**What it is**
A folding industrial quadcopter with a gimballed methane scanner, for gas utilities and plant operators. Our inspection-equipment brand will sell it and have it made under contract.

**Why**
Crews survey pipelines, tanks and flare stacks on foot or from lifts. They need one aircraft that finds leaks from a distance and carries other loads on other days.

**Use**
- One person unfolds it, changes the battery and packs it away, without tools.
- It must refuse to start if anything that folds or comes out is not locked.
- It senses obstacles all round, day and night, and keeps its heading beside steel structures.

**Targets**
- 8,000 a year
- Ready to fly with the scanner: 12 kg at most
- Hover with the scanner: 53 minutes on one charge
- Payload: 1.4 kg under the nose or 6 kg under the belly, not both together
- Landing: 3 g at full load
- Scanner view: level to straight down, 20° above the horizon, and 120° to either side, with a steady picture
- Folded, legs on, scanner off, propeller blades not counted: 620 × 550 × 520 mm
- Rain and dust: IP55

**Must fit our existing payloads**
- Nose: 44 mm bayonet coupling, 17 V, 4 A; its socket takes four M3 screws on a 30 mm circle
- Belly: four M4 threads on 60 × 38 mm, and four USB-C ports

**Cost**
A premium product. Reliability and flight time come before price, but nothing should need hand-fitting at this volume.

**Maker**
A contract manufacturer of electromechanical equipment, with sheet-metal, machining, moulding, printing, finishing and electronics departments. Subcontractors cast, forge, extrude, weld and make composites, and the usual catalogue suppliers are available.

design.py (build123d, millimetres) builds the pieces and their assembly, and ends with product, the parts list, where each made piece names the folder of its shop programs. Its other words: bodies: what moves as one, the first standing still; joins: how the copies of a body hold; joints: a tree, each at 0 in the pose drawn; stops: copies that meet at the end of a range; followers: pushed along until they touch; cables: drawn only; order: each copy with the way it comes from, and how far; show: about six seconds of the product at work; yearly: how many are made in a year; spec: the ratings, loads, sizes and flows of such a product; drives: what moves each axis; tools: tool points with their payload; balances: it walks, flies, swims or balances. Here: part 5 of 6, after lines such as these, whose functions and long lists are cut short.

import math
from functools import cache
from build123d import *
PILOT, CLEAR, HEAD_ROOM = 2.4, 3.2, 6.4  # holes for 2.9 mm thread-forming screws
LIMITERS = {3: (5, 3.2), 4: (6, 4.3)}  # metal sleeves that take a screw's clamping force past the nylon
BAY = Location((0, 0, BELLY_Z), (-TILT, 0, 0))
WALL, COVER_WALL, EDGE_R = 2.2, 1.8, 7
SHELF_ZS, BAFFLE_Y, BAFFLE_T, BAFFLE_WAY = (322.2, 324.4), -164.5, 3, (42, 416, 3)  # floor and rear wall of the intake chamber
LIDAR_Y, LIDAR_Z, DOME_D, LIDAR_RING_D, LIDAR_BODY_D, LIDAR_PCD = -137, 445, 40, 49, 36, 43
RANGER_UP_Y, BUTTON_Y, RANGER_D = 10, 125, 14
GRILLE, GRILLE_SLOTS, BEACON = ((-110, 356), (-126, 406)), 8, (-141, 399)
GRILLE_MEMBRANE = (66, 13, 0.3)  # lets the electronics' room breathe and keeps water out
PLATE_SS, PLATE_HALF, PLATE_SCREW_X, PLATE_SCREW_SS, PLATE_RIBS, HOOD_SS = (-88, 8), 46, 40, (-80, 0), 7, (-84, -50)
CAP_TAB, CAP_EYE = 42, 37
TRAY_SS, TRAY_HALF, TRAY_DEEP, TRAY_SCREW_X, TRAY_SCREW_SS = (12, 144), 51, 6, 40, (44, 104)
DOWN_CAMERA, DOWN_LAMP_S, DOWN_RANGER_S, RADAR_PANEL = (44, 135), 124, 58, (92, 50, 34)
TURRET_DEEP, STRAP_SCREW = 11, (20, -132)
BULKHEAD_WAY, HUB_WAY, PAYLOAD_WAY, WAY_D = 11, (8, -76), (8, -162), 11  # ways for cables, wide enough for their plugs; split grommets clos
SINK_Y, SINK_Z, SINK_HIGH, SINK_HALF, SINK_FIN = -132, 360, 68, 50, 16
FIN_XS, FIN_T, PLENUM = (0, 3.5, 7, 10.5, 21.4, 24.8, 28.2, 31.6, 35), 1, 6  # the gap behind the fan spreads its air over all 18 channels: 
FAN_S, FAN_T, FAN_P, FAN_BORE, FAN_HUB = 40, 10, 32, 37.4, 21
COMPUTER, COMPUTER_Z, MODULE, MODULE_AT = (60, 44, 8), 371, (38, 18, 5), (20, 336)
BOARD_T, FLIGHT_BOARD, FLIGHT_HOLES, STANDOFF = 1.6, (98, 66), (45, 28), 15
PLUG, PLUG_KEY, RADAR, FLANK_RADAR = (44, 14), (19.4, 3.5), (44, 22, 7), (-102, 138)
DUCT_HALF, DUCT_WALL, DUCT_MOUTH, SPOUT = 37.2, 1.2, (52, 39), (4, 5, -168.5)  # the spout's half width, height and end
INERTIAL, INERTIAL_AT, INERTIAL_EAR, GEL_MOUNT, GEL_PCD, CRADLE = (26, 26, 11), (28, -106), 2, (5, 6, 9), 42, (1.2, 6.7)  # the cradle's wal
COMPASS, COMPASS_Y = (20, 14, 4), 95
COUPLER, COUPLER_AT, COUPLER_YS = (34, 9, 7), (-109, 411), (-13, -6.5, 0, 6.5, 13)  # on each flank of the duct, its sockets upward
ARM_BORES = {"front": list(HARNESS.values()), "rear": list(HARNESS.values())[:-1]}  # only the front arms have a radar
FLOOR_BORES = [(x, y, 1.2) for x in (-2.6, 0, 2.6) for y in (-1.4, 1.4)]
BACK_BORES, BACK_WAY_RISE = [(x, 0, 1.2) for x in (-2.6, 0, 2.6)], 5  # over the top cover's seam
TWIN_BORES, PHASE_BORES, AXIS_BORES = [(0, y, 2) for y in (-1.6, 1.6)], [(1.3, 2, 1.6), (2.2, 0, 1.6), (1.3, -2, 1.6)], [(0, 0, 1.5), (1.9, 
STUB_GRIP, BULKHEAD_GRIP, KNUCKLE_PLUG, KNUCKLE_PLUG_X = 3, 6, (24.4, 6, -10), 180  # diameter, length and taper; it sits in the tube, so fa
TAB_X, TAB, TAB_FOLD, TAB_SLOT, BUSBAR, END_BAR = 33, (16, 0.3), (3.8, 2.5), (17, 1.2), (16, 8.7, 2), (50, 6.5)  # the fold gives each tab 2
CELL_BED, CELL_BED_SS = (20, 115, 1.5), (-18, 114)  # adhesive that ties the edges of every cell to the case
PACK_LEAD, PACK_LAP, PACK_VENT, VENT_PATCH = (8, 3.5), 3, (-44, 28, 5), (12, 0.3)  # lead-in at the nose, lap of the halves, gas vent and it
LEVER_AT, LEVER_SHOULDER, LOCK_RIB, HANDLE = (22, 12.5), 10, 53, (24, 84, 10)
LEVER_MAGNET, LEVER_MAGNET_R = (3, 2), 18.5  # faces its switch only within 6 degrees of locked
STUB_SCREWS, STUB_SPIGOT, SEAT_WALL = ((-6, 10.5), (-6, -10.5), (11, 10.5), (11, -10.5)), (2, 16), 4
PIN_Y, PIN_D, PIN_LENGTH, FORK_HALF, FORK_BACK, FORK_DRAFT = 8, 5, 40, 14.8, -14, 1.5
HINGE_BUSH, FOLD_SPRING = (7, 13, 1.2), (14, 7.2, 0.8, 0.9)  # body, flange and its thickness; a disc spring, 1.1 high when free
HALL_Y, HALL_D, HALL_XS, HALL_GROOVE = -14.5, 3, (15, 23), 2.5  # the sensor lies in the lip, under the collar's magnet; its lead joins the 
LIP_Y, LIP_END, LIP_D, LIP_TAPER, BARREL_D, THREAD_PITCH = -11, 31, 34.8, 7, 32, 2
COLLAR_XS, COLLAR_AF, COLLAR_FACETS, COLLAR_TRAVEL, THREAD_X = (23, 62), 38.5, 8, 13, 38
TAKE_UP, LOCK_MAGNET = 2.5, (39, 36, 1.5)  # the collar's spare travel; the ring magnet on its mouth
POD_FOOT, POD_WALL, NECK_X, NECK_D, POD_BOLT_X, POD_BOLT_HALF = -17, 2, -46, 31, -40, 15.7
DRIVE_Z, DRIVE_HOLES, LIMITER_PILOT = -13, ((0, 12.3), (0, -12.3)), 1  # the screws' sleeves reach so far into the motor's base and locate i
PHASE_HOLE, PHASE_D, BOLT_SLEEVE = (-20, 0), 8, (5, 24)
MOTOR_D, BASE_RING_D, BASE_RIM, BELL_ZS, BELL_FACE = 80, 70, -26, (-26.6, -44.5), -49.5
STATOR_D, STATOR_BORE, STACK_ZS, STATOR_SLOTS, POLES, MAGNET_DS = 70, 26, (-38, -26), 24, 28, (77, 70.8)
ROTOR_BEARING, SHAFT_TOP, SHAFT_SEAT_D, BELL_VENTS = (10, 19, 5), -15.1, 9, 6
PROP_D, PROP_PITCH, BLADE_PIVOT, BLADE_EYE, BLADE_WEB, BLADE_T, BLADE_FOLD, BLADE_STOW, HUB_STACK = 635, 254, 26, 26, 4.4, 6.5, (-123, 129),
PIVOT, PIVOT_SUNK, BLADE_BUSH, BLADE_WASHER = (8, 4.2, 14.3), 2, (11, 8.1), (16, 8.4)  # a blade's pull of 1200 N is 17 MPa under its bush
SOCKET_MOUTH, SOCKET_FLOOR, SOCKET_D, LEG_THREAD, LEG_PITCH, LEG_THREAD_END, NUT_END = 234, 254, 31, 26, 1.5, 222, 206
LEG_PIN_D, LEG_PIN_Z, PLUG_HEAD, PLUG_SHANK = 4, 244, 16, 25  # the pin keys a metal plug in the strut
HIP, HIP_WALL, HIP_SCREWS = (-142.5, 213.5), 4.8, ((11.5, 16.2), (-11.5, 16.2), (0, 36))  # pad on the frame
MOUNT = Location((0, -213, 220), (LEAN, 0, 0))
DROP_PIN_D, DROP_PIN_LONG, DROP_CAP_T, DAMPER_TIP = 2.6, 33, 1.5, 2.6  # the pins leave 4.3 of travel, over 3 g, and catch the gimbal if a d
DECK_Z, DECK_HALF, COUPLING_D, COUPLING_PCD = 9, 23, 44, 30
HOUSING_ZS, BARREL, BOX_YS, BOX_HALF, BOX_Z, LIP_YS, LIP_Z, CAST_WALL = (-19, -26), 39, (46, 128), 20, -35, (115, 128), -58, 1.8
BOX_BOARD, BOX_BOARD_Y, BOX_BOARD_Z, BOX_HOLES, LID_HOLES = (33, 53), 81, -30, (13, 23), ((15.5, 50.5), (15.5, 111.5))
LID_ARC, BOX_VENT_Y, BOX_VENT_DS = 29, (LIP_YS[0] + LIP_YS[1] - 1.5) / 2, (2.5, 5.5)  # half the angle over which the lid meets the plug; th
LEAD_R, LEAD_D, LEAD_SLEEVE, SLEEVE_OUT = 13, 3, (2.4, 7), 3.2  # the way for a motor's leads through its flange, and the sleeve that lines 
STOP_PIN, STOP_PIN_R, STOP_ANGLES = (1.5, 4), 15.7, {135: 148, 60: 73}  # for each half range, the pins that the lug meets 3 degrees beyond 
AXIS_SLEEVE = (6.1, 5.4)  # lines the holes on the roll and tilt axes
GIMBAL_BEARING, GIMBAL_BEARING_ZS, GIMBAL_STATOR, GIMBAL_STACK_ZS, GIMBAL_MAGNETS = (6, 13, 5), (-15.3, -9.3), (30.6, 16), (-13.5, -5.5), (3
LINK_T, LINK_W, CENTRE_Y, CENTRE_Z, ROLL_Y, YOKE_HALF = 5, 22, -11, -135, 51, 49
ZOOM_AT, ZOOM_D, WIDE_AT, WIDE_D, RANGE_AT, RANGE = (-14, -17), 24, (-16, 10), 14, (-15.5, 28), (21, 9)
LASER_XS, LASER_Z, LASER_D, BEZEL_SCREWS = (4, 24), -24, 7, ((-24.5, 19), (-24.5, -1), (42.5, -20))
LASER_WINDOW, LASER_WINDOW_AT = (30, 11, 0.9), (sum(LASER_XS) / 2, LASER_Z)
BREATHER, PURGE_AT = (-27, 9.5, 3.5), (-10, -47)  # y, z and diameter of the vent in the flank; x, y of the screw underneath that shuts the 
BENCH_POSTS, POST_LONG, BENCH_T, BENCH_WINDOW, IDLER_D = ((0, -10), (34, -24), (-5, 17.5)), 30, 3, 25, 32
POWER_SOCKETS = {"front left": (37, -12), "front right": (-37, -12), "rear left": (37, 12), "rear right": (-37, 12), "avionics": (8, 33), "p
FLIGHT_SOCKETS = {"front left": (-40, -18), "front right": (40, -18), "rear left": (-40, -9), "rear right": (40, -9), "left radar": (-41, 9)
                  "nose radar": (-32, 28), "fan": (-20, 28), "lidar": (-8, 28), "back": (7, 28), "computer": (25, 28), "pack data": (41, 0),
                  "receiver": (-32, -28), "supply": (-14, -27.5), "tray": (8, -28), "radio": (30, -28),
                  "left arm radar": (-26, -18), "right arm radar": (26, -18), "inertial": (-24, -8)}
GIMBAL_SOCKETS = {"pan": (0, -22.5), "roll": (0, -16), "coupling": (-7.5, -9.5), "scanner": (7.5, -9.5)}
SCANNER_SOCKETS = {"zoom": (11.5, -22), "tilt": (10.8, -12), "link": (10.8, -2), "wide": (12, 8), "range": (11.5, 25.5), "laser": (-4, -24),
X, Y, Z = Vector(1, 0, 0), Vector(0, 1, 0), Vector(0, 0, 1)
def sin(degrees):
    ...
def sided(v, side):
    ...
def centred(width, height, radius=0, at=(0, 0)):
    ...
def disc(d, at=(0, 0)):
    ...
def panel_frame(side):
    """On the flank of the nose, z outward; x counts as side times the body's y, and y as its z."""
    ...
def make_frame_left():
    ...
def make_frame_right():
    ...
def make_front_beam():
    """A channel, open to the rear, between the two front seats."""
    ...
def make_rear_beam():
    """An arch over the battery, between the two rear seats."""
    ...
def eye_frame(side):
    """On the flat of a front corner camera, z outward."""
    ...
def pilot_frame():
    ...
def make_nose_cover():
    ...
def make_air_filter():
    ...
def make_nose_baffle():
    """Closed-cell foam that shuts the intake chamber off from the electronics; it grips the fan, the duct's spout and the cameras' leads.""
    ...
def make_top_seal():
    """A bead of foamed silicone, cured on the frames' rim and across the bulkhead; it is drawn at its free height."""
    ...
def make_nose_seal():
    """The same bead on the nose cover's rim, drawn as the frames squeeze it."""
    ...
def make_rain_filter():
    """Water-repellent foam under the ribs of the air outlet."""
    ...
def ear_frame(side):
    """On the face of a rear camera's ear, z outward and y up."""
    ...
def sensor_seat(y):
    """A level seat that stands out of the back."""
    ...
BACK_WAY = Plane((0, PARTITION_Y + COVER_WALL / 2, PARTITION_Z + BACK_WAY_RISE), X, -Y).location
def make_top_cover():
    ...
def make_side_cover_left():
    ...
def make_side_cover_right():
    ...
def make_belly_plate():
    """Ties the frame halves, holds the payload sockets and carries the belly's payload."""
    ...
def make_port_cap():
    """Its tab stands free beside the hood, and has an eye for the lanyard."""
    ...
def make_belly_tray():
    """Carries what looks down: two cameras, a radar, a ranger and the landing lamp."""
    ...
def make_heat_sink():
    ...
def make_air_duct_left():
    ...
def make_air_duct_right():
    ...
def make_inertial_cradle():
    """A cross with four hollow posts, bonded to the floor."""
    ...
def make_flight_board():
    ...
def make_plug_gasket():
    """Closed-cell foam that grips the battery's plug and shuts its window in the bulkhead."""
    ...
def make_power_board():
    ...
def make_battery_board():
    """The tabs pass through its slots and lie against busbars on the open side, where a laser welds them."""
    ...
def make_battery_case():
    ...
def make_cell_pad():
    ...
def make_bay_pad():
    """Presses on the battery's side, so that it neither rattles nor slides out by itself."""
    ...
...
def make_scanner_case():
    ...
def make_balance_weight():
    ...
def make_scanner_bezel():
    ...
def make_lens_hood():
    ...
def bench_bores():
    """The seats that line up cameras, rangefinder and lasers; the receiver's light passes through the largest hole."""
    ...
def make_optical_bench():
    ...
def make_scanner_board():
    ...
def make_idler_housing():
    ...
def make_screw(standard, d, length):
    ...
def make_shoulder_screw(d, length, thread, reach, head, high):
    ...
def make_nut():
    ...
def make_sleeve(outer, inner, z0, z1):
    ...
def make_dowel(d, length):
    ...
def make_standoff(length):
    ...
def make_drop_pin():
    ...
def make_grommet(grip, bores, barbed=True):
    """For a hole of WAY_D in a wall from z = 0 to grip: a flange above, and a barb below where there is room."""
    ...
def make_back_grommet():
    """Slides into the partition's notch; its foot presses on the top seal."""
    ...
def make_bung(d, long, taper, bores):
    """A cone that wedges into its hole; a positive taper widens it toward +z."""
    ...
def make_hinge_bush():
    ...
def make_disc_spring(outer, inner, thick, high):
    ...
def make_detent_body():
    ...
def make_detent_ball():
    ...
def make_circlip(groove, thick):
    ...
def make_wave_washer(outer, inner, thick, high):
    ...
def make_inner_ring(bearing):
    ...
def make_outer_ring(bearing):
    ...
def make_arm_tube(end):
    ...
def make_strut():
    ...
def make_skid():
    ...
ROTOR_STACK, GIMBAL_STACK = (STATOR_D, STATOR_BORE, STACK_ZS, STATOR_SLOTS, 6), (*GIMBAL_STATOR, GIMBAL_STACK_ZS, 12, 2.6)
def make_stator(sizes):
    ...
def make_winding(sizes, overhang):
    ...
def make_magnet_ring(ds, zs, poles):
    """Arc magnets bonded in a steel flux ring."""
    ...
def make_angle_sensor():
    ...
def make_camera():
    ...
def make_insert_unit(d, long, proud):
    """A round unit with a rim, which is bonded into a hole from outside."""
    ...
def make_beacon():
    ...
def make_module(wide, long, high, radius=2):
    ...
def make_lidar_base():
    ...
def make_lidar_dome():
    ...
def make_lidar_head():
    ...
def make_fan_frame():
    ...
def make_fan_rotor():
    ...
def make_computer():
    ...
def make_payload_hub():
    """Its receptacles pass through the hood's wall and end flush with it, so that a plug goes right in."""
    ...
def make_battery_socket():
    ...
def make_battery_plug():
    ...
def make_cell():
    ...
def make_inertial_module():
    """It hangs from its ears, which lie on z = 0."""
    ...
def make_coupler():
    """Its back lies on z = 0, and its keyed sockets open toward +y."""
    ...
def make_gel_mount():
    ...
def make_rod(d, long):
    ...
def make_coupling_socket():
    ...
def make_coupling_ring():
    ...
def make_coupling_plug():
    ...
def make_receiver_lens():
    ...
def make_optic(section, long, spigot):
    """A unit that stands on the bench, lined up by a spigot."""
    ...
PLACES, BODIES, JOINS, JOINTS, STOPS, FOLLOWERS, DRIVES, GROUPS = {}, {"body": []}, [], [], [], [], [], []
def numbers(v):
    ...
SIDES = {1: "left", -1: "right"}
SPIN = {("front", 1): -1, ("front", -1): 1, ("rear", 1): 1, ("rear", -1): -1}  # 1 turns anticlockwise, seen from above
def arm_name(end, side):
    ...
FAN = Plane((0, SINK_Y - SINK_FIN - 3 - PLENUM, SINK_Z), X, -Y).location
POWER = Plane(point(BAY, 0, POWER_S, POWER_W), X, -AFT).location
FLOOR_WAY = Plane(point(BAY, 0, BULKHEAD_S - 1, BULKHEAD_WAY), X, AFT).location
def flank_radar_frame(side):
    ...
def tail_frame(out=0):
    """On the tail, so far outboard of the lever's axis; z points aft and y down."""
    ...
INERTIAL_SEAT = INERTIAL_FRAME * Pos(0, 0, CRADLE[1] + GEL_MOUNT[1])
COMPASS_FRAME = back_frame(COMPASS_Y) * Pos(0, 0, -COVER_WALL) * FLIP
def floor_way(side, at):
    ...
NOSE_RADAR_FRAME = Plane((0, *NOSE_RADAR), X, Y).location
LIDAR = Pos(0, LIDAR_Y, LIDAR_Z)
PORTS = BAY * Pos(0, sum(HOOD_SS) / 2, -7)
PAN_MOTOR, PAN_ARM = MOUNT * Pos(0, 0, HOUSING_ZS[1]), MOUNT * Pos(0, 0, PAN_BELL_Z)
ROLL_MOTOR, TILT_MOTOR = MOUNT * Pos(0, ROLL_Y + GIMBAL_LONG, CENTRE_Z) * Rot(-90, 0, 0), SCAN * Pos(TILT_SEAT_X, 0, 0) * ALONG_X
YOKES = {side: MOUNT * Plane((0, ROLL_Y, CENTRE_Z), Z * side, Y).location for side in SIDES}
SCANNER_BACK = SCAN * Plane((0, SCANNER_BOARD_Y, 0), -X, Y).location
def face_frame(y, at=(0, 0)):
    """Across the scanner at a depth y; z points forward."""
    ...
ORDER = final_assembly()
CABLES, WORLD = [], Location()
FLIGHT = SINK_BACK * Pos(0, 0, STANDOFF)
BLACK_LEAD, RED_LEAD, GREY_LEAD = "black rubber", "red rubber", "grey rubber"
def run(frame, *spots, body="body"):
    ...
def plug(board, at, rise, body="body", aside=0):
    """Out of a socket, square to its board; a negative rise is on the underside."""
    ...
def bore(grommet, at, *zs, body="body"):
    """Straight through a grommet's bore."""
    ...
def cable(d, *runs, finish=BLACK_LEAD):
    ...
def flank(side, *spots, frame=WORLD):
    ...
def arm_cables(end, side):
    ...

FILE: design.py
def body_cables():
    def socket(name, rise=7, aside=0):
        return plug(FLIGHT, FLIGHT_SOCKETS[name], rise, aside=aside)

    def round_edge(name, k):
        """Round the flight board's upper or lower edge."""
        x = -FLIGHT_SOCKETS[name][0]
        return socket(name, 5) + run(WORLD, (x, -107, SINK_Z + 35 * k), (x, -114, SINK_Z + 40 * k))

    def onto_computer(x):
        return run(WORLD, (x, SINK_Y + 2, COMPUTER_Z + COMPUTER[1] / 2 + 5), (x, SINK_Y + 2, COMPUTER_Z + COMPUTER[1] / 2))

    def through_baffle(side, dz):
        x, z, _ = BAFFLE_WAY
        return flank(side, (x, BAFFLE_Y - BAFFLE_T - 3, z + dz), (x, BAFFLE_Y + 3, z + dz))

    def into_coupler(side, k):
        """Down into a socket; they count from the nose."""
        return bore(Pos(side * (DUCT_HALF + COUPLER[2] / 2), COUPLER_AT[0], COUPLER_AT[1] + COUPLER[1] / 2), (0, COUPLER_YS[k]), 1, -5)

    def over_coupler(side, k):
        x, y, z, r = DUCT_HALF + COUPLER[2] / 2, COUPLER_AT[0] + COUPLER_YS[k], COUPLER_AT[1] + COUPLER[1] / 2 + 1, 6
        return [("body", sided((x + 2 * r, y, z), side), Z), ("body", sided((x + r, y, z + r), side), X)] + into_coupler(side, k)

    def from_nose(side, k):
        return through_baffle(side, 0.7 - 1.4 * k) + flank(side, (42, -150, 409 - 2 * k), (48, -136, 403.5 - 2 * k), (52, -125 + 5 * k, 406 - 2 * k)) + over_coupler(side, k)

    def from_belly(side, k):
        """Up the flank, outside the flight board."""
        y = COUPLER_AT[0] + COUPLER_YS[k]
        return flank(side, (40, y + 2, 300), (51, y, 335), (52, y, 385)) + over_coupler(side, k)

    def under_battery(k):
        x, y, _ = FLOOR_BORES[k]
        return run(FLOOR_WAY, (x, y - 2, -15)) + bore(FLOOR_WAY, (x, y), -2, 4) + run(BAY, (3 * x, -20, 12 - y), (4 * x + y, 30, 18.5))

    def to_back(k):
        return bore(BACK_WAY, BACK_BORES[k], 10, -2)

    cable(4, plug(POWER, POWER_SOCKETS["avionics"], 16), socket("supply", 16)[::-1], finish=RED_LEAD)
    cable(1.6, plug(POWER, POWER_SOCKETS["pack data"], 10), socket("pack data", 10)[::-1], finish=GREY_LEAD)
    cable(3, plug(POWER, POWER_SOCKETS["hub"], 12), flank(-1, (8, -97, 38), (8, -84, 22), frame=BAY), bore(floor_way(-1, HUB_WAY), (0, 0), 6, -0.2), finish=RED_LEAD)
    cable(2, bore(floor_way(1, HUB_WAY), (0, 0), -0.2, 6), run(BAY, (10, -84, 20), (20, -100, 32)), from_belly(1, 2), finish=GREY_LEAD)  # the hub's data
    video = from_belly(-1, 2)[::-1] + flank(-1, (24, -106, 30), (12, -128, 24), frame=BAY)
    for side, d, dy, start in ((1, 3, 0, plug(POWER, POWER_SOCKETS["payload"], 14) + flank(1, (7, -125, 28), frame=BAY)), (-1, 2, TWIN_BORES[0][1], video),
                               (-1, 2, TWIN_BORES[1][1], socket("payload", 9) + run(WORLD, (35, -97, 351), (2, -92, 290)) + flank(-1, (8, -125, 26), frame=BAY))):
        x, s = PAYLOAD_WAY
        cable(d, start, flank(side, (x, s + 5 + dy, 15), frame=BAY), bore(floor_way(side, PAYLOAD_WAY), (0, dy), 4, -2), flank(side, (x - 1, s - 7 + dy, -14), frame=BAY),
              flank(side, (3, 14 + dy, 30), (2, dy, 19), (2, dy, DECK_Z), frame=MOUNT))
    cable(2, run(WORLD, (-22, -126, COMPUTER_Z - 14), (-22, -124.5, 349), (-22, -124.5, 342), (-22, SINK_Y + MODULE[2], MODULE_AT[1])), finish=GREY_LEAD)  # video to the radio
    cable(2, round_edge("computer", 1), run(WORLD, (-25, -124, 401)), onto_computer(-25), finish=GREY_LEAD)
    cable(1.2, socket("inertial"), run(WORLD, (25, -97, 338), (30, -90, 305)), run(INERTIAL_SEAT, (0, 0, INERTIAL_EAR + 12), (0, 0, INERTIAL_EAR)), finish=GREY_LEAD)
    cable(1.2, socket("back", aside=-2), to_back(2), run(BAY, (2, 20, 164)), run(COMPASS_FRAME, (0, 22, 4), (0, COMPASS[1] / 2, 2)), finish=GREY_LEAD)
    cable(1.2, socket("tray", aside=-5), run(WORLD, (-3, -99, 318), (2, -92, 272)), under_battery(4), run(BAY, (24, 110, 18.5), (35, 124, 18.5), (40, 132, 15)), run(tail_frame(LEVER_MAGNET_R), (0, 0, -11), (0, 0, -8)), finish=GREY_LEAD)
    cable(1, run(PORTS, (CAP_EYE, 0, -1.5), (CAP_EYE + 2, -3, 2), body="port cap"), run(BAY, (PLATE_SCREW_X + 2, -74, -5.5), (PLATE_SCREW_X, PLATE_SCREW_SS[0] + 2.8, -2.6)))  # the cap's lanyard
    for name in ("radio", "receiver"):
        x = -FLIGHT_SOCKETS[name][0]
        cable(1.6, round_edge(name, -1), run(WORLD, (x, -124, 317), (x, SINK_Y + 2.5, 322), (x, SINK_Y + 2.5, MODULE_AT[1] - MODULE[1] / 2)), finish=GREY_LEAD)
    cable(1.2, round_edge("fan", 1), run(WORLD, (30, -124, 398), (40, -133, 397), (41, -152, 397), (36, -161, 395)), run(FAN, (14, FAN_S / 2 + 7, 4.2), (10, FAN_S / 2, 4.2)))
    cable(1.2, round_edge("nose radar", 1), run(WORLD, (33, -128, 400), (40, -135, 400), (41, -148, 404)), through_baffle(1, -0.7)[::-1], run(NOSE_RADAR_FRAME, (20, -10, RADAR[2] + 4), (15, -6, RADAR[2])), finish=GREY_LEAD)
    cable(2, socket("lidar", 5), run(WORLD, (16, -103, 397), (36, -92, 399), (41, -86, 410), (39.5, -92, 425), (39, -112, 429.5), (30, -127, 430)), run(LIDAR, (24, 3, -16), (LIDAR_BODY_D / 2, 0, -16)), finish=GREY_LEAD)
    cable(1.2, socket("back"), to_back(1), run(sensor_seat(RANGER_UP_Y), (-2, -10, -17), (0, 0, -10), (0, 0, -5.5)), finish=GREY_LEAD)
    cable(1.2, socket("back", aside=2), to_back(0), run(BAY, (-10, -36, 168), (-10, 20, 166)), run(sensor_seat(BUTTON_Y), (0, -18, -8), (0, -RANGER_D / 2, -9)), finish=GREY_LEAD)
    cable(1.2, run(pilot_frame(), (0, 0, -9), (0, 0, -15)), run(WORLD, (-15, -174, 420)), from_nose(-1, 1))
    for side, where in SIDES.items():
        cable(1.2, run(eye_frame(side), (0, 0, -9), (0, 0, -12)), from_nose(side, 0))
        cable(1.2, run(ear_frame(side), (0, 0, -9), (0, 0, -14)), flank(side, (41, -89, 428)), into_coupler(side, 4))
        cable(2.4, flank(side, (DUCT_HALF + COUPLER[2] / 2, -120, COUPLER_AT[1] - COUPLER[1] / 2), (35, -122, 400.5)),
              [("body", sided((21, SINK_Y + 2, 400.5), side), X), (*onto_computer(13 * side)[-1], Z)])  # the coupler's tail
        cable(1.2, socket(f"{where} radar"), run(flank_radar_frame(side), (-12, 0, RADAR[2] + 8), (-12, 0, RADAR[2])), finish=GREY_LEAD)
        cable(1, socket(f"{where} beacon", 5), flank(side, (42, -106, 388), (42, -114, 399), (44, -132, 400)), run(panel_frame(side), (side * BEACON[0], BEACON[1], -9), (side * BEACON[0], BEACON[1], -4)), finish=GREY_LEAD)
        x, s = DOWN_CAMERA
        cable(1.2, flank(side, (x, s, 9 - TURRET_DEEP), (x, s, 5), (36, s - 2, 15), (26, 122, 18.5), frame=BAY), under_battery(5 if side > 0 else 1)[::-1], flank(side, (12, -96, 28), frame=BAY), from_belly(side, 3))
    ends = (((-4, 50, 11), (0, DOWN_RANGER_S, 4), (0, DOWN_RANGER_S, 5.5 - TRAY_DEEP)), ((-10, 72, 13), (-8, 86, 6), (-8, 86, 0.3)), ((-6, 98, 8), (-2, 109, -1), (0, DOWN_LAMP_S - RANGER_D / 2, -2.6)))
    for spots, k in zip(ends, (3, 2, 0)):
        cable(1.2, socket("tray", aside=3 - 2 * k), run(WORLD, (1.5 * k - 11, -99, 318), (1.5 * k - 8, -94, 272)), under_battery(k), run(BAY, *spots), finish=GREY_LEAD)


def along_link(kind, frame, body, x, stop):
    """Out of a hollow shaft, along the groove and under the cover, to a height over the second motor's axis; then in toward that motor."""
    knee, run_y, drop, deep = LINKS[kind]
    back, out = run_y + LINK_T, deep / 2 - 0.8
    _, _, bend, _ = link_line(kind, out)
    slope = [(y, knee + out / sin(45) - y) for y in (knee + 7, knee + 10, bend[0] - 3)]
    down = [(bend[0] - 0.7, bend[1] + 0.3), (bend[0], bend[1] - 3), (bend[0], bend[1] - 6), (bend[0], stop + 9 - drop), (bend[0], stop + 4.5 - drop)]
    spots = [(x, y, z) for y, z in [(-0.4, 5), (-0.4, 1.6), (1.4, -1.3), (5, -2.2), (9, -2.2), (knee + 3, -2.2), *slope, *down]]
    return run(frame, *spots, (x / 3, back + 0.1, stop + 0.45 - drop), (x / 3, run_y, stop - drop), body=body)


def gimbal_cables():
    box, rim = MOUNT * Pos(0, BOX_BOARD_Y, BOX_BOARD_Z), HOUSING_ZS[0]
    winding, sensor = GIMBAL_STACK_ZS[1] + 1.6, -1.2

    def out_of_box(name, x, aside=0):
        at = GIMBAL_SOCKETS[name]
        return plug(box, at, 3, aside=aside) + run(MOUNT, (at[0] + aside, BOX_BOARD_Y + at[1] - 5, rim - 2.6), (x, 40, rim - 2.2), (x, 18, rim - 2.2))

    def down_pan_shaft(x):
        return run(MOUNT, (x, 4, rim - 2.4), (x, 0, rim - 6.5), (x, 0, rim - 10))

    cable(2, run(MOUNT, (COUPLING_D / 2, -1, 4), (26, -1, 1), (26, -1, -11), (BARREL / 2, -1, -16)))  # the one lead that shows, beside the coupling
    cable(1.6, out_of_box("coupling", -5.5), run(MOUNT, (-5.5, 8, rim - 2), (-5.5, 5.5, rim)))
    cable(1, out_of_box("pan", -2)[:-1], run(MOUNT, (0, 20, rim - 1.2), (0, 16, rim - 1.2), (0, LEAD_R + 0.4, rim - 3.8), (0, LEAD_R, rim - 6.8)), run(PAN_MOTOR, (0, LEAD_R, winding)), finish="copper")
    cable(0.8, out_of_box("pan", -3.5, -2), run(MOUNT, (-3.4, 4, rim - 2.4)), run(PAN_MOTOR, (-3.6, 0, 1), (-3.6, 0, sensor)), finish=GREY_LEAD)
    cable(1, out_of_box("roll", 2.2), down_pan_shaft(1.25), along_link("pan", PAN_ARM, "pan arm", 1.15, LEAD_R), run(ROLL_MOTOR, (0.3, -LEAD_R, winding), body="pan arm"), finish="copper")
    cable(0.8, out_of_box("roll", 3.6, 2), down_pan_shaft(-1.2), along_link("pan", PAN_ARM, "pan arm", -1.15, 1.6), run(ROLL_MOTOR, (-1.5, -2.4, sensor), body="pan arm"), finish=GREY_LEAD)
    cable(1.5, out_of_box("scanner", 5.5), down_pan_shaft(0), along_link("pan", PAN_ARM, "pan arm", 0, 0), along_link("yoke", YOKES[-1], "yoke", 0, 0), run(TILT_MOTOR, (0, 0, 0), (0, 0, 11), body="scanner"),
          plug(SCANNER_BACK, SCANNER_SOCKETS["link"], -5, "scanner")[::-1])
    tilt = SCANNER_SOCKETS["tilt"]
    cable(1, run(TILT_MOTOR, (0, -LEAD_R, winding), (0, -LEAD_R, 5), (0, -LEAD_R, 9), (0, -LEAD_R, 12), body="scanner"), plug(SCANNER_BACK, tilt, -7, "scanner")[::-1], finish="copper")
    cable(0.8, run(TILT_MOTOR, (2.6, 0, sensor), *((AXIS_BORES[1][0], 0, z) for z in (1, 5, 9, 12)), body="scanner"), plug(SCANNER_BACK, tilt, -5, "scanner", 2)[::-1], finish=GREY_LEAD)
    for name, (at, _) in zip(("zoom", "wide", "range", "laser", "pointer"), bench_bores()):
        cable(1.6, run(face_frame(BENCH_Y + BENCH_T, at), (0, 0, 0), (0, 0, -5), body="scanner"), plug(SCANNER_BACK, SCANNER_SOCKETS[name], -7, "scanner")[::-1], finish=GREY_LEAD)


for arm in SPIN:
    arm_cables(*arm)
body_cables()
gimbal_cables()


# ---------------------------------------------------------------- product

NYLON = "PA6-GF30"
BLEND, CAST, BAR, PLATE, CARBON = "PC-ABS", "aluminium A380", "aluminium 6061-T6", "aluminium 5052-H32", "carbon fibre and epoxy"
GREY, DARK, BLACK, LIGHT, WEAVE, BOARD = "#45484c plastic", "#26282b plastic", "black plastic", "#b9bab6 plastic", "#25272a plastic", "green plastic"
GREY_PAINT, BLACK_PAINT, SILVER_PAINT, WINDOW = "#45484c paint", "#1d1e20 paint", "#b9bab6 paint", "#39424d glass"
BLACK_ANODISED, SILVER, BLACK_STEEL = "black anodised", "anodised aluminium", "blackened steel"  # the screws are black zinc-nickel plated
ROTOR_SET, GIMBAL_SET = "wound outrunner stator 70 x 12, 24 slots, 95 rpm/V, 48 V 30 A", "wound gimbal stator 30.6 x 8, 12 slots, 9.6 V 1 A"
FAN_UNIT, LIDAR_UNIT, COUPLING_UNIT = "axial fan 40 x 40 x 10, 12 V, 11 m3/h", "lidar with brushless scan motor, 905 nm, 360 x 58 degrees, 12 V 6 W", "payload bayonet socket with lock ring and contacts, 17 V 4 A"


def made(folder, material, finish, **words):
    return {"folder": folder, "material": material, "finish": finish, **words}


def standard(name, finish="bright steel"):
    return {"bought": name, "finish": finish}


def unit(name, material, finish, grams, **words):
    return {"bought": name, "material": material, "finish": finish, "grams": grams, **words}


def thread(male, d, pitch, start, end):
    return {"male": male, "d": d, "pitch": pitch, "from": numbers(start), "to": numbers(end)}


def standoff(length, grams):
    return unit(f"brass board spacer M3, {length} long with a 6 mm stud", "brass", "brass", grams,
                threads=[thread(True, 3, 0.5, (0, 0, -0.75), (0, 0, -6)), thread(False, 3, 0.5, (0, 0, length), (0, 0, length - 6))])


def limiter(d, length, grams):
    return unit(f"knurled compression limiter for M{d}, {LIMITERS[d][0]} x {LIMITERS[d][1]} x {length}", "brass", "brass", grams)


def grommet(bores, hole=WAY_D, grams=0.5):
    return unit(f"split sealing grommet for a hole of {hole} mm, bores {bores}", "rubber EPDM", "black rubber", grams)


DETENT_UNIT, SEAL_BEAD = "press-in ball plunger 6 x 7 with collar, stainless, 12 to 24 N", "foamed silicone gasket, dispensed as a bead and cured in place"


def spinning(turns):
    return {f"{arm_name(*arm)} rotor": 360 * turns * hand for arm, hand in SPIN.items()} | {"lidar": 180 * turns, "fan": 360 * turns}


if __name__ == "__main__":
    assembly = Compound(children=[
        *[place * piece for piece in [make_frame_left()] for place in PLACES["Frame left"]],  # Frame left
        *[place * piece for piece in [make_frame_right()] for place in PLACES["Frame right"]],  # Frame right
        *[place * piece for piece in [make_front_beam()] for place in PLACES["Front beam"]],  # Front beam
        *[place * piece for piece in [make_rear_beam()] for place in PLACES["Rear beam"]],  # Rear beam
        *[place * piece for piece in [make_nose_cover()] for place in PLACES["Nose cover"]],  # Nose cover
        *[place * piece for piece in [make_top_cover()] for place in PLACES["Top cover"]],  # Top cover
        *[place * piece for piece in [make_side_cover_left()] for place in PLACES["Side cover left"]],  # Side cover left
        *[place * piece for piece in [make_side_cover_right()] for place in PLACES["Side cover right"]],  # Side cover right
        *[place * piece for piece in [make_belly_plate()] for place in PLACES["Belly plate"]],  # Belly plate
        *[place * piece for piece in [make_belly_tray()] for place in PLACES["Belly tray"]],  # Belly tray
        *[place * piece for piece in [make_port_cap()] for place in PLACES["Port cap"]],  # Port cap
        *[place * piece for piece in [make_air_filter()] for place in PLACES["Air filter"]],  # Air filter
        *[place * piece for piece in [make_rain_filter()] for place in PLACES["Rain filter"]],  # Rain filter
        *[place * piece for piece in [make_nose_baffle()] for place in PLACES["Nose baffle"]],  # Nose baffle
        *[place * piece for piece in [make_plug_gasket()] for place in PLACES["Plug gasket"]],  # Plug gasket
        *[place * piece for piece in [make_air_duct_left()] for place in PLACES["Air duct left"]],  # Air duct left
        *[place * piece for piece in [make_air_duct_right()] for place in PLACES["Air duct right"]],  # Air duct right

        *[place * piece for piece in [make_heat_sink()] for place in PLACES["Heat sink"]],  # Heat sink
        *[place * piece for piece in [make_inertial_cradle()] for place in PLACES["Inertial cradle"]],  # Inertial cradle
        *[place * piece for piece in [make_flight_board()] for place in PLACES["Flight board"]],  # Flight board
        *[place * piece for piece in [make_power_board()] for place in PLACES["Power board"]],  # Power board
        *[place * piece for piece in [make_battery_case()] for place in PLACES["Battery case"]],  # Battery case
        *[place * piece for piece in [make_battery_board()] for place in PLACES["Battery board"]],  # Battery board
        *[place * piece for piece in [make_cell_pad()] for place in PLACES["Cell pad"]],  # Cell pad
        *[place * piece for piece in [make_bay_pad()] for place in PLACES["Bay pad"]],  # Bay pad
        *[place * piece for piece in [make_lock_lever()] for place in PLACES["Lock lever"]],  # Lock lever
        *[place * piece for piece in [make_arm_stub()] for place in PLACES["Arm stub"]],  # Arm stub
        *[place * piece for piece in [make_knuckle()] for place in PLACES["Knuckle"]],  # Knuckle
        *[place * piece for piece in [make_lock_collar()] for place in PLACES["Lock collar"]],  # Lock collar
        *[place * piece for piece in [make_radome()] for place in PLACES["Radome"]],  # Radome
        *[place * piece for piece in [make_radar_saddle()] for place in PLACES["Radar saddle"]],  # Radar saddle
        *[place * piece for piece in [make_front_pod()] for place in PLACES["Front pod"]],  # Front pod
        *[place * piece for piece in [make_rear_pod()] for place in PLACES["Rear pod"]],  # Rear pod
        *[place * piece for piece in [make_antenna_cap()] for place in PLACES["Antenna cap"]],  # Antenna cap
        *[place * piece for piece in [make_lamp_lens()] for place in PLACES["Front lamp lens"]],  # Front lamp lens
        *[place * piece for piece in [make_lamp_lens()] for place in PLACES["Rear lamp lens"]],  # Rear lamp lens
        *[place * piece for piece in [make_drive_board()] for place in PLACES["Drive board"]],  # Drive board
        *[place * piece for piece in [make_heat_pad()] for place in PLACES["Heat pad"]],  # Heat pad
        *[place * piece for piece in [make_motor_base()] for place in PLACES["Motor base"]],  # Motor base
        *[place * piece for piece in [make_motor_bell()] for place in PLACES["Motor bell"]],  # Motor bell
        *[place * piece for piece in [make_motor_shaft()] for place in PLACES["Motor shaft"]],  # Motor shaft
        *[place * piece for piece in [make_hub_plate()] for place in PLACES["Hub plate"]],  # Hub plate
        *[place * piece for piece in [make_blade_ccw()] for place in PLACES["Blade ccw"]],  # Blade ccw
        *[place * piece for piece in [make_blade_cw()] for place in PLACES["Blade cw"]],  # Blade cw
        *[place * piece for piece in [make_leg_socket()] for place in PLACES["Leg socket"]],  # Leg socket
        *[place * piece for piece in [make_leg_nut()] for place in PLACES["Leg nut"]],  # Leg nut
        *[place * piece for piece in [make_leg_ring()] for place in PLACES["Leg ring"]],  # Leg ring
        *[place * piece for piece in [make_strut_plug()] for place in PLACES["Strut plug"]],  # Strut plug
        *[place * piece for piece in [make_tee()] for place in PLACES["Tee"]],  # Tee
        *[place * piece for piece in [make_skid_cap()] for place in PLACES["Skid cap"]],  # Skid cap
        *[place * piece for piece in [make_front_bracket()] for place in PLACES["Front bracket"]],  # Front bracket
        *[place * piece for piece in [make_rear_bracket()] for place in PLACES["Rear bracket"]],  # Rear bracket
        *[place * piece for piece in [make_damper_plate()] for place in PLACES["Damper plate"]],  # Damper plate
        *[place * piece for piece in [make_damper()] for place in PLACES["Damper"]],  # Damper
        *[place * piece for piece in [make_pan_housing()] for place in PLACES["Pan housing"]],  # Pan housing
        *[place * piece for piece in [make_box_lid()] for place in PLACES["Box lid"]],  # Box lid
        *[place * piece for piece in [make_gimbal_board()] for place in PLACES["Gimbal board"]],  # Gimbal board
        *[place * piece for piece in [make_gimbal_hub()] for place in PLACES["Gimbal hub"]],  # Gimbal hub
        *[place * piece for piece in [make_gimbal_bell()] for place in PLACES["Gimbal bell"]],  # Gimbal bell
        *[place * piece for piece in [make_gimbal_shaft()] for place in PLACES["Gimbal shaft"]],  # Gimbal shaft
        *[place * piece for piece in [make_stop_ring()] for place in PLACES["Stop ring"]],  # Stop ring
        *[place * piece for piece in [make_balance_weight()] for place in PLACES["Balance weight"]],  # Balance weight
        *[place * piece for piece in [make_pan_arm()] for place in PLACES["Pan arm"]],  # Pan arm
        *[place * piece for piece in [make_pan_cap()] for place in PLACES["Pan cap"]],  # Pan cap
        *[place * piece for piece in [make_pan_arm_cover()] for place in PLACES["Pan arm cover"]],  # Pan arm cover
        *[place * piece for piece in [make_yoke_half()] for place in PLACES["Yoke half"]],  # Yoke half
        *[place * piece for piece in [make_yoke_cover()] for place in PLACES["Yoke cover"]],  # Yoke cover
        *[place * piece for piece in [make_scanner_case()] for place in PLACES["Scanner case"]],  # Scanner case
        *[place * piece for piece in [make_scanner_bezel()] for place in PLACES["Scanner bezel"]],  # Scanner bezel
        *[place * piece for piece in [make_lens_hood()] for place in PLACES["Lens hood"]],  # Lens hood
        *[place * piece for piece in [make_optical_bench()] for place in PLACES["Optical bench"]],  # Optical bench
        *[place * piece for piece in [make_scanner_board()] for place in PLACES["Scanner board"]],  # Scanner board
        *[place * piece for piece in [make_idler_housing()] for place in PLACES["Idler housing"]],  # Idler housing
        *[place * piece for piece in [make_arm_tube("front")] for place in PLACES["Front tube"]],  # Front tube
        *[place * piece for piece in [make_arm_tube("rear")] for place in PLACES["Rear tube"]],  # Rear tube
        *[place * piece for piece in [make_strut()] for place in PLACES["Strut"]],  # Strut
        *[place * piece for piece in [make_skid()] for place in PLACES["Skid"]],  # Skid
        *[place * piece for piece in [make_stator(ROTOR_STACK)] for place in PLACES["Rotor stator"]],  # Rotor stator
        *[place * piece for piece in [make_winding(ROTOR_STACK, 2.5)] for place in PLACES["Rotor winding"]],  # Rotor winding
        *[place * piece for piece in [make_magnet_ring(MAGNET_DS, (LOWER_BEARING - 0.5, BELL_ZS[0] - 0.3), POLES)] for place in PLACES["Rotor magnets"]],  # Rotor magnets
        *[place * piece for piece in [make_stator(GIMBAL_STACK)] for place in PLACES["Gimbal stator"]],  # Gimbal stator
        *[place * piece for piece in [make_winding(GIMBAL_STACK, 1.6)] for place in PLACES["Gimbal winding"]],  # Gimbal winding
        *[place * piece for piece in [make_magnet_ring(GIMBAL_MAGNETS, (GIMBAL_STACK_ZS[0] - 0.5, GIMBAL_STACK_ZS[1] + 0.5), 14)] for place in PLACES["Gimbal magnets"]],  # Gimbal magnets
        *[place * piece for piece in [make_sleeve(9.5, GIMBAL_BEARING[0] + 0.05, 0, 1)] for place in PLACES["Encoder magnet"]],  # Encoder magnet
        *[place * piece for piece in [make_angle_sensor()] for place in PLACES["Angle sensor"]],  # Angle sensor
        *[place * piece for piece in [make_outer_ring(ROTOR_BEARING)] for place in PLACES["Rotor bearing outer ring"]],  # Rotor bearing outer ring
        *[place * piece for piece in [make_inner_ring(ROTOR_BEARING)] for place in PLACES["Rotor bearing inner ring"]],  # Rotor bearing inner ring
        *[place * piece for piece in [make_outer_ring(GIMBAL_BEARING)] for place in PLACES["Gimbal bearing outer ring"]],  # Gimbal bearing outer ring
        *[place * piece for piece in [make_inner_ring(GIMBAL_BEARING)] for place in PLACES["Gimbal bearing inner ring"]],  # Gimbal bearing inner ring
        *[place * piece for piece in [make_wave_washer(18.6, 15.3, 0.25, 1)] for place in PLACES["Preload washer"]],  # Preload washer
        *[place * piece for piece in [make_circlip(9.6, 1)] for place in PLACES["Circlip"]],  # Circlip
        *[place * piece for piece in [make_circlip(GIMBAL_CLIP[0], 0.7)] for place in PLACES["Gimbal circlip"]],  # Gimbal circlip
        *[place * piece for piece in [make_dowel(*STOP_PIN)] for place in PLACES["Stop pin"]],  # Stop pin
        *[place * piece for piece in [make_disc_spring(*FOLD_SPRING)] for place in PLACES["Fold spring"]],  # Fold spring
        *[place * piece for piece in [make_hinge_bush()] for place in PLACES["Hinge bush"]],  # Hinge bush
        *[place * piece for piece in [make_dowel(PIN_D, PIN_LENGTH)] for place in PLACES["Hinge pin"]],  # Hinge pin
        *[place * piece for piece in [make_dowel(LEG_PIN_D, 30)] for place in PLACES["Leg pin"]],  # Leg pin
        *[place * piece for piece in [make_dowel(GIMBAL_BEARING[0] - 0.02, 12)] for place in PLACES["Idler pin"]],  # Idler pin
        *[place * piece for piece in [make_sleeve(*LOCK_MAGNET[:2], 0, LOCK_MAGNET[2])] for place in PLACES["Lock magnet"]],  # Lock magnet
        *[place * piece for piece in [make_rod(HALL_D, HALL_XS[1] - HALL_XS[0])] for place in PLACES["Lock switch"]],  # Lock switch
        *[place * piece for piece in [make_cell()] for place in PLACES["Cell"]],  # Cell
        *[place * piece for piece in [make_module(*BUSBAR, 0.5)] for place in PLACES["Busbar"]],  # Busbar
        *[place * piece for piece in [make_module(*END_BAR, BUSBAR[2], 0.5)] for place in PLACES["End busbar"]],  # End busbar
        *[place * piece for piece in [make_rod(*VENT_PATCH)] for place in PLACES["Pack vent"]],  # Pack vent
        *[place * piece for piece in [make_rod(2 * BREATHER[2], VENT_PATCH[1])] for place in PLACES["Scanner vent"]],  # Scanner vent
        *[place * piece for piece in [make_battery_plug()] for place in PLACES["Battery plug"]],  # Battery plug
        *[place * piece for piece in [make_battery_socket()] for place in PLACES["Battery socket"]],  # Battery socket
        *[place * piece for piece in [make_computer()] for place in PLACES["Vision computer"]],  # Vision computer
        *[place * piece for piece in [make_module(*MODULE)] for place in PLACES["Radio"]],  # Radio
        *[place * piece for piece in [make_module(*MODULE)] for place in PLACES["Satellite receiver"]],  # Satellite receiver
        *[place * piece for piece in [make_inertial_module()] for place in PLACES["Inertial module"]],  # Inertial module
        *[place * piece for piece in [make_gel_mount()] for place in PLACES["Gel mount"]],  # Gel mount
        *[place * piece for piece in [make_module(*COMPASS)] for place in PLACES["Compass"]],  # Compass
        *[place * piece for piece in [make_rod(10, 40)] for place in PLACES["Radio antenna"]],  # Radio antenna
        *[place * piece for piece in [make_rod(28, 33)] for place in PLACES["Satellite antenna"]],  # Satellite antenna
        *[place * piece for piece in [make_fan_frame()] for place in PLACES["Fan frame"]],  # Fan frame
        *[place * piece for piece in [make_fan_rotor()] for place in PLACES["Fan rotor"]],  # Fan rotor
        *[place * piece for piece in [make_lidar_base()] for place in PLACES["Lidar base"]],  # Lidar base
        *[place * piece for piece in [make_lidar_dome()] for place in PLACES["Lidar dome"]],  # Lidar dome
        *[place * piece for piece in [make_lidar_head()] for place in PLACES["Lidar head"]],  # Lidar head
        *[place * piece for piece in [make_camera()] for place in PLACES["Camera"]],  # Camera
        *[place * piece for piece in [make_module(*RADAR)] for place in PLACES["Radar"]],  # Radar
        *[place * piece for piece in [make_insert_unit(RANGER_D, 5.5, 0.6)] for place in PLACES["Ranger"]],  # Ranger
        *[place * piece for piece in [make_insert_unit(RANGER_D, 5.5, 0.6)] for place in PLACES["Landing lamp"]],  # Landing lamp
        *[place * piece for piece in [make_insert_unit(RANGER_D, 12, 1.8)] for place in PLACES["Power button"]],  # Power button
        *[place * piece for piece in [make_beacon()] for place in PLACES["Beacon"]],  # Beacon
        *[place * piece for piece in [make_module(5.7, 15.7, 4, 2.8)] for place in PLACES["Pod lamp"]],  # Pod lamp
        *[place * piece for piece in [make_payload_hub()] for place in PLACES["Payload hub"]],  # Payload hub
        *[place * piece for piece in [make_coupling_socket()] for place in PLACES["Coupling socket"]],  # Coupling socket
        *[place * piece for piece in [make_coupling_ring()] for place in PLACES["Coupling ring"]],  # Coupling ring
        *[place * piece for piece in [make_coupling_plug()] for place in PLACES["Coupling plug"]],  # Coupling plug
        *[place * piece for piece in [make_receiver_lens()] for place in PLACES["Receiver lens"]],  # Receiver lens
        *[place * piece for piece in [make_rod(ZOOM_D, 1.1)] for place in PLACES["Zoom window"]],  # Zoom window
        *[place * piece for piece in [make_rod(WIDE_D, 1.1)] for place in PLACES["Wide window"]],  # Wide window
        *[place * piece for piece in [make_module(*RANGE, 1.1, 1.5)] for place in PLACES["Rangefinder window"]],  # Rangefinder window
        *[place * piece for piece in [make_module(*LASER_WINDOW, 1.9)] for place in PLACES["Laser window"]],  # Laser window
        *[place * piece for piece in [make_optic(disc(20), 36, 6)] for place in PLACES["Zoom camera"]],  # Zoom camera
        *[place * piece for piece in [make_optic(disc(12), 36, 4)] for place in PLACES["Wide camera"]],  # Wide camera
        *[place * piece for piece in [make_optic(centred(19, 7, 2), 36, 4)] for place in PLACES["Rangefinder"]],  # Rangefinder
        *[place * piece for piece in [make_optic(disc(LASER_D), 38.6, 5)] for place in PLACES["Methane laser"]],  # Methane laser
        *[place * piece for piece in [make_optic(disc(LASER_D), 38.6, 5)] for place in PLACES["Pointer"]],  # Pointer
        *[place * piece for piece in [make_rod(9.2, 4.5)] for place in PLACES["Detector"]],  # Detector
        *[place * piece for piece in [make_standoff(STANDOFF)] for place in PLACES["Short standoff"]],  # Short standoff
        *[place * piece for piece in [make_standoff(POST_LONG)] for place in PLACES["Long standoff"]],  # Long standoff
        *[place * piece for piece in [make_screw("ISO4762", 4, 20)] for place in PLACES["Blade screw"]],  # Blade screw
        *[place * piece for piece in [make_shoulder_screw(5, LEVER_SHOULDER, 4, 8, 9, 4)] for place in PLACES["Lever screw"]],  # Lever screw
        *[place * piece for piece in [make_sleeve(5, 4, -6, 0)] for place in PLACES["Lever insert"]],  # Lever insert
        *[place * piece for piece in [make_detent_body()] for place in PLACES["Lever detent body"]],  # Lever detent body
        *[place * piece for piece in [make_detent_ball()] for place in PLACES["Lever detent ball"]],  # Lever detent ball
        *[place * piece for piece in [make_rod(*LEVER_MAGNET)] for place in PLACES["Lever magnet"]],  # Lever magnet
        *[place * piece for piece in [make_rod(HALL_D, 8)] for place in PLACES["Lever switch"]],  # Lever switch
        *[place * piece for piece in [make_sleeve(*PIVOT[:2], 0, PIVOT[2])] for place in PLACES["Blade pivot"]],  # Blade pivot
        *[place * piece for piece in [make_sleeve(*BLADE_BUSH, -BLADE_T / 2, BLADE_T / 2)] for place in PLACES["Blade bush"]],  # Blade bush
        *[place * piece for piece in [make_sleeve(*BLADE_WASHER, 0, 1)] for place in PLACES["Blade washer"]],  # Blade washer
        *[place * piece for piece in [make_wave_washer(*BLADE_WASHER, 0.2, 1)] for place in PLACES["Blade spring"]],  # Blade spring
        *[place * piece for piece in [make_sleeve(10, 5.3, 0, 1)] for place in PLACES["Lever washer"]],  # Lever washer
        *[place * piece for piece in [make_sleeve(BOLT_SLEEVE[0], 3.2, -BOLT_SLEEVE[1] / 2, BOLT_SLEEVE[1] / 2)] for place in PLACES["Bolt sleeve"]],  # Bolt sleeve
        *[place * piece for piece in [make_sleeve(LEAD_D, LEAD_SLEEVE[0], -LEAD_SLEEVE[1], 0)] for place in PLACES["Lead sleeve"]],  # Lead sleeve
        *[place * piece for piece in [make_sleeve(*AXIS_SLEEVE, 0, LINK_T)] for place in PLACES["Axis sleeve"]],  # Axis sleeve
        *[place * piece for piece in [make_grommet(BULKHEAD_GRIP, ARM_BORES["front"])] for place in PLACES["Harness grommet"]],  # Harness grommet
        *[place * piece for piece in [make_grommet(WALL, [(0, 0, 3)])] for place in PLACES["Way grommet"]],  # Way grommet
        *[place * piece for piece in [make_grommet(WALL, [(0, 0, 3)], False)] for place in PLACES["Hub grommet"]],  # Hub grommet
        *[place * piece for piece in [make_grommet(WALL, [(0, 0, 2)], False)] for place in PLACES["Data grommet"]],  # Data grommet
        *[place * piece for piece in [make_grommet(WALL, TWIN_BORES)] for place in PLACES["Twin grommet"]],  # Twin grommet
        *[place * piece for piece in [make_grommet(2, FLOOR_BORES)] for place in PLACES["Floor grommet"]],  # Floor grommet
        *[place * piece for piece in [make_back_grommet()] for place in PLACES["Back grommet"]],  # Back grommet
        *[place * piece for piece in [make_grommet(STUB_GRIP, ARM_BORES["front"], False)] for place in PLACES["Front stub grommet"]],  # Front stub grommet
        *[place * piece for piece in [make_grommet(STUB_GRIP, ARM_BORES["rear"], False)] for place in PLACES["Rear stub grommet"]],  # Rear stub grommet
        *[place * piece for piece in [make_bung(*KNUCKLE_PLUG, ARM_BORES["front"])] for place in PLACES["Front knuckle grommet"]],  # Front knuckle grommet
        *[place * piece for piece in [make_bung(*KNUCKLE_PLUG, ARM_BORES["rear"])] for place in PLACES["Rear knuckle grommet"]],  # Rear knuckle grommet
        *[place * piece for piece in [make_bung(PHASE_D + 0.3, POD_FOOT - BASE_UNDER, 5, PHASE_BORES)] for place in PLACES["Phase grommet"]],  # Phase grommet
        *[place * piece for piece in [make_bung(AXIS_SLEEVE[0] + 0.6, LINK_T, 0, AXIS_BORES)] for place in PLACES["Axis grommet"]],  # Axis grommet
        *[place * piece for piece in [make_sleeve(LEAD_D, 1, -LEAD_SLEEVE[1], 0)] for place in PLACES["Lead seal"]],  # Lead seal
        *[place * piece for piece in [make_pod_seal()] for place in PLACES["Pod seal"]],  # Pod seal
        *[place * piece for piece in [make_lid_seal()] for place in PLACES["Lid seal"]],  # Lid seal
        *[place * piece for piece in [make_rod(BOX_VENT_DS[1], VENT_PATCH[1])] for place in PLACES["Box vent"]],  # Box vent
        *[place * piece for piece in [make_module(*CELL_BED)] for place in PLACES["Cell bed"]],  # Cell bed
        *[place * piece for piece in [make_coupler()] for place in PLACES["Camera coupler"]],  # Camera coupler
        *[place * piece for piece in [make_sleeve(5, CLEAR, 0, PLENUM)] for place in PLACES["Fan spacer"]],  # Fan spacer
        *[place * piece for piece in [make_screw("TAPPING", 2.9, 22)] for place in PLACES["Fan screw"]],  # Fan screw
        *[place * piece for piece in [make_module(*GRILLE_MEMBRANE, 6)] for place in PLACES["Grille membrane"]],  # Grille membrane
        *[place * piece for piece in [make_top_seal()] for place in PLACES["Top seal"]],  # Top seal
        *[place * piece for piece in [make_nose_seal()] for place in PLACES["Nose seal"]],  # Nose seal
        *[place * piece for piece in [make_sleeve(*LIMITERS[3], -LIMITER_PILOT, 4.5)] for place in PLACES["Motor limiter"]],  # Motor limiter
        *[place * piece for piece in [make_sleeve(*LIMITERS[4], -SEAT_WALL, 0)] for place in PLACES["Root limiter"]],  # Root limiter
        *[place * piece for piece in [make_sleeve(*LIMITERS[4], -HIP_WALL, 0)] for place in PLACES["Hip limiter"]],  # Hip limiter
        *[place * piece for piece in [make_nut()] for place in PLACES["Pod nut"]],  # Pod nut
        *[place * piece for piece in [make_screw("TAPPING", 2.9, 9.5)] for place in PLACES["Short cover screw"]],  # Short cover screw
        *[place * piece for piece in [make_screw("TAPPING", 2.9, 13)] for place in PLACES["Cover screw"]],  # Cover screw
        *[place * piece for piece in [make_screw("TAPPING", 2.9, 16)] for place in PLACES["Long cover screw"]],  # Long cover screw
        *[place * piece for piece in [make_sleeve(9, 4.3, 0, 0.8)] for place in PLACES["Hip washer"]],  # Hip washer
        *[place * piece for piece in [make_drop_pin()] for place in PLACES["Drop pin"]],  # Drop pin
        *[place * piece for piece in [make_sleeve(9, DROP_PIN_D, 0, DROP_CAP_T)] for place in PLACES["Drop pin cap"]],  # Drop pin cap
        *[place * piece for piece in [make_screw("ISO7380", 4, 10)] for place in PLACES["Hip screw"]],  # Hip screw
        *[place * piece for piece in [make_screw("ISO7380", 4, 16)] for place in PLACES["Root screw"]],  # Root screw
        *[place * piece for piece in [make_screw("ISO7380", 4, 10)] for place in PLACES["Weight screw"]],  # Weight screw
        *[place * piece for piece in [make_screw("ISO7380", 3, 35)] for place in PLACES["Pod bolt"]],  # Pod bolt
        *[place * piece for piece in [make_screw("ISO7380", 3, 8)] for place in PLACES["Coupling screw"]],  # Coupling screw
        *[place * piece for piece in [make_screw("ISO4762", 3, 10)] for place in PLACES["Motor screw"]],  # Motor screw
        *[place * piece for piece in [make_screw("ISO4762", 4, 14)] for place in PLACES["Hub screw"]],  # Hub screw
        *[place * piece for piece in [make_screw("ISO4762", 2, 16)] for place in PLACES["Plug screw"]],  # Plug screw
        *[place * piece for piece in [make_screw("ISO7045", 3, 6)] for place in PLACES["Standoff screw"]],  # Standoff screw
        *[place * piece for piece in [make_screw("ISO7045", 2, 6)] for place in PLACES["Board screw"]],  # Board screw
        *[place * piece for piece in [make_screw("ISO7045", 2, 8)] for place in PLACES["Motor flange screw"]],  # Motor flange screw
        *[place * piece for piece in [make_screw("ISO7045", 2, 12)] for place in PLACES["Bezel screw"]],  # Bezel screw
    ])

product = {
    "name": "Folding industrial quadcopter with a gimballed methane scanner",
    "yearly": 8000,
    "pieces": {
        "Frame left": made("frame_left", NYLON, GREY),
        "Frame right": made("frame_right", NYLON, GREY),
        "Front beam": made("front_beam", CAST, "aluminium"),
        "Rear beam": made("rear_beam", CAST, "aluminium"),
        "Nose cover": made("nose_cover", BLEND, GREY),
        "Top cover": made("top_cover", BLEND, GREY),
        "Side cover left": made("side_cover_left", BLEND, GREY),
        "Side cover right": made("side_cover_right", BLEND, GREY),
        "Belly plate": made("belly_plate", CAST, GREY_PAINT),
        "Belly tray": made("belly_tray", BLEND, GREY),
        "Port cap": made("port_cap", "silicone", "black rubber"),
        "Air filter": made("air_filter", "foam", "black foam"),
        "Rain filter": made("rain_filter", "foam", "black foam"),
        "Nose baffle": made("nose_baffle", "foam", "black foam"),
        "Plug gasket": made("plug_gasket", "foam", "black foam"),
        "Air duct left": made("air_duct_left", BLEND, BLACK),
        "Air duct right": made("air_duct_right", BLEND, BLACK),
        "Heat sink": made("heat_sink", "aluminium 6063-T6", BLACK_ANODISED),
        "Inertial cradle": made("inertial_cradle", BLEND, BLACK),
        "Flight board": made("flight_board", "FR4", BOARD),
        "Power board": made("power_board", "FR4", BOARD),
        "Battery case": made("battery_case", "PC-ABS V0", DARK),
        "Battery board": made("battery_board", "FR4", BOARD),
        "Cell pad": made("cell_pad", "foam", "black foam"),
        "Bay pad": made("bay_pad", "foam", "black foam"),
        "Lock lever": made("lock_lever", NYLON, DARK),
        "Arm stub": made("arm_stub", CAST, GREY_PAINT),
        "Knuckle": made("knuckle", CAST, GREY_PAINT, threads=[thread(True, BARREL_D, THREAD_PITCH, (THREAD_X - TAKE_UP, 0, 0), (COLLAR_XS[1], 0, 0))]),
        "Lock collar": made("lock_collar", NYLON, GREY, threads=[thread(False, BARREL_D, THREAD_PITCH, (THREAD_X, 0, 0), (COLLAR_XS[1], 0, 0))]),
        "Radome": made("radome", BLEND, GREY),
        "Radar saddle": made("radar_saddle", BLEND, GREY),
        "Front pod": made("front_pod", NYLON, GREY),
        "Rear pod": made("rear_pod", NYLON, GREY),
        "Antenna cap": made("antenna_cap", BLEND, GREY),
        "Front lamp lens": made("lamp_lens", "PC", "#e8321e plastic"),
        "Rear lamp lens": made("lamp_lens", "PC", "#1e7a3c plastic"),
        "Drive board": made("drive_board", "FR4", BOARD),
        "Heat pad": made("heat_pad", "silicone", "grey rubber"),
        "Motor base": made("motor_base", CAST, BLACK_PAINT),
        "Motor bell": made("motor_bell", CAST, BLACK_PAINT),
        "Motor shaft": made("motor_shaft", "stainless steel 420", "ground steel"),
        "Hub plate": made("hub_plate", CAST, BLACK_PAINT),
        "Blade ccw": made("blade_ccw", NYLON, DARK),
        "Blade cw": made("blade_cw", NYLON, DARK),
        "Leg socket": made("leg_socket", CAST, GREY_PAINT, threads=[thread(True, LEG_THREAD, LEG_PITCH, (0, 0, LEG_THREAD_END), (0, 0, SOCKET_MOUTH - 3))]),
        "Leg nut": made("leg_nut", NYLON, GREY, threads=[thread(False, LEG_THREAD, LEG_PITCH, (0, 0, LEG_THREAD_END - 0.5), (0, 0, SOCKET_MOUTH - 0.5))]),
        "Leg ring": made("leg_ring", BAR, BLACK_ANODISED),
        "Strut plug": made("strut_plug", CAST, BLACK_PAINT),
        "Tee": made("tee", NYLON, DARK),
        "Skid cap": made("skid_cap", "rubber EPDM", "black rubber"),
        "Front bracket": made("front_bracket", PLATE, BLACK_ANODISED),
        "Rear bracket": made("rear_bracket", PLATE, BLACK_ANODISED),
        "Damper plate": made("damper_plate", PLATE, BLACK_ANODISED),
        "Damper": made("damper", "silicone", "black rubber"),
        "Pan housing": made("pan_housing", CAST, SILVER_PAINT),
        "Box lid": made("box_lid", PLATE, SILVER),
        "Gimbal board": made("gimbal_board", "FR4", BOARD),
        "Gimbal hub": made("gimbal_hub", BAR, SILVER),
        "Gimbal bell": made("gimbal_bell", BAR, SILVER),
        "Gimbal shaft": made("gimbal_shaft", "stainless steel 420", "ground steel"),
        "Stop ring": made("stop_ring", "stainless steel 304", "stainless steel"),
        "Balance weight": made("balance_weight", "free-cutting steel 11SMnPb30", "zinc steel"),
        "Pan arm": made("pan_arm", CAST, SILVER_PAINT),
        "Pan cap": made("pan_cap", BLEND, LIGHT),
        "Pan arm cover": made("pan_arm_cover", BLEND, LIGHT),
        "Yoke half": made("yoke_half", CAST, SILVER_PAINT),
        "Yoke cover": made("yoke_cover", BLEND, LIGHT),
        "Scanner case": made("scanner_case", CAST, SILVER_PAINT),
        "Scanner bezel": made("scanner_bezel", CAST, SILVER_PAINT),
        "Lens hood": made("lens_hood", BAR, BLACK_ANODISED),
        "Optical bench": made("optical_bench", PLATE, BLACK_ANODISED),
        "Scanner board": made("scanner_board", "FR4", BOARD),
        "Idler housing": made("idler_housing", BAR, SILVER),
        "Front tube": unit("roll-wrapped carbon tube 25 x 1.2, cut to 356 and drilled", CARBON, WEAVE, 50),
        "Rear tube": unit("roll-wrapped carbon tube 25 x 1.2, cut to 286 and drilled", CARBON, WEAVE, 40),
        "Strut": unit("roll-wrapped carbon tube 20 x 1.2, cut to 227", CARBON, WEAVE, 25),
        "Skid": unit("roll-wrapped carbon tube 18 x 1, cut to 331", CARBON, WEAVE, 27),
        "Rotor stator": unit(ROTOR_SET, "electrical steel", "dark grey steel", 125),
        "Rotor winding": unit(ROTOR_SET, "copper", "copper", 70),
        "Rotor magnets": unit("outrunner magnet ring 77 x 11.6, 28 poles, N45SH in a steel ring", "NdFeB and steel", "nickel", 58),
        "Gimbal stator": unit(GIMBAL_SET, "electrical steel", "dark grey steel", 17),
        "Gimbal winding": unit(GIMBAL_SET, "copper", "copper", 10),
        "Gimbal magnets": unit("outrunner magnet ring 35 x 9, 14 poles, N42H in a steel ring", "NdFeB and steel", "nickel", 12),
        "Encoder magnet": unit("diametral ring magnet 9.5 x 6 x 1 on a steel sleeve", "NdFeB and steel", "nickel", 0.3),

        "Angle sensor": unit("off-axis magnetic angle sensor module, 14 bit, 3.3 V", "FR4", BOARD, 0.7),
        "Rotor bearing outer ring": standard("BEARING 6800"),
        "Rotor bearing inner ring": standard("BEARING 6800"),
        "Gimbal bearing outer ring": standard("BEARING 686"),
        "Gimbal bearing inner ring": standard("BEARING 686"),
        "Preload washer": unit("wave spring washer for bearing 626, 18.6 x 15.3 x 0.25, 25 N", "spring steel", "bright steel", 0.17, flexible=True),
        "Circlip": unit("shaft circlip DIN 471 10 x 1, groove 9.6 x 1.1", "spring steel", "blackened spring steel", 0.43, flexible=True),
        "Gimbal circlip": unit("shaft circlip DIN 471 6 x 0.7, groove 5.7 x 0.8", "spring steel", "blackened spring steel", 0.08, flexible=True),
        "Stop pin": unit("coiled spring pin 1.5 x 4, heavy, ISO 8748", "stainless steel 420, hardened", "stainless steel", 0.05),
        "Fold spring": unit("disc spring DIN 2093 A, 14 x 7.2 x 0.8, 797 N", "spring steel", "blackened spring steel", 0.71, flexible=True),
        "Hinge bush": unit("flanged plain bush 5 x 7 x 6.7, flange 13, solid CuSn8, for 120 MPa", "phosphor bronze", "bronze", 2.1),
        "Hinge pin": unit("hardened dowel pin 5 m6 x 40, stainless, ISO 8734", "stainless steel 420, hardened", "ground steel", 6.1),
        "Leg pin": standard("ISO2338 4x30"),
        "Idler pin": unit("dowel pin 6 h8 x 12, stainless", "stainless steel 303", "ground steel", 2.6),
        "Lock magnet": unit("bonded ring magnet 39 x 36 x 1.5, axial", "bonded NdFeB", BLACK, 1.6),
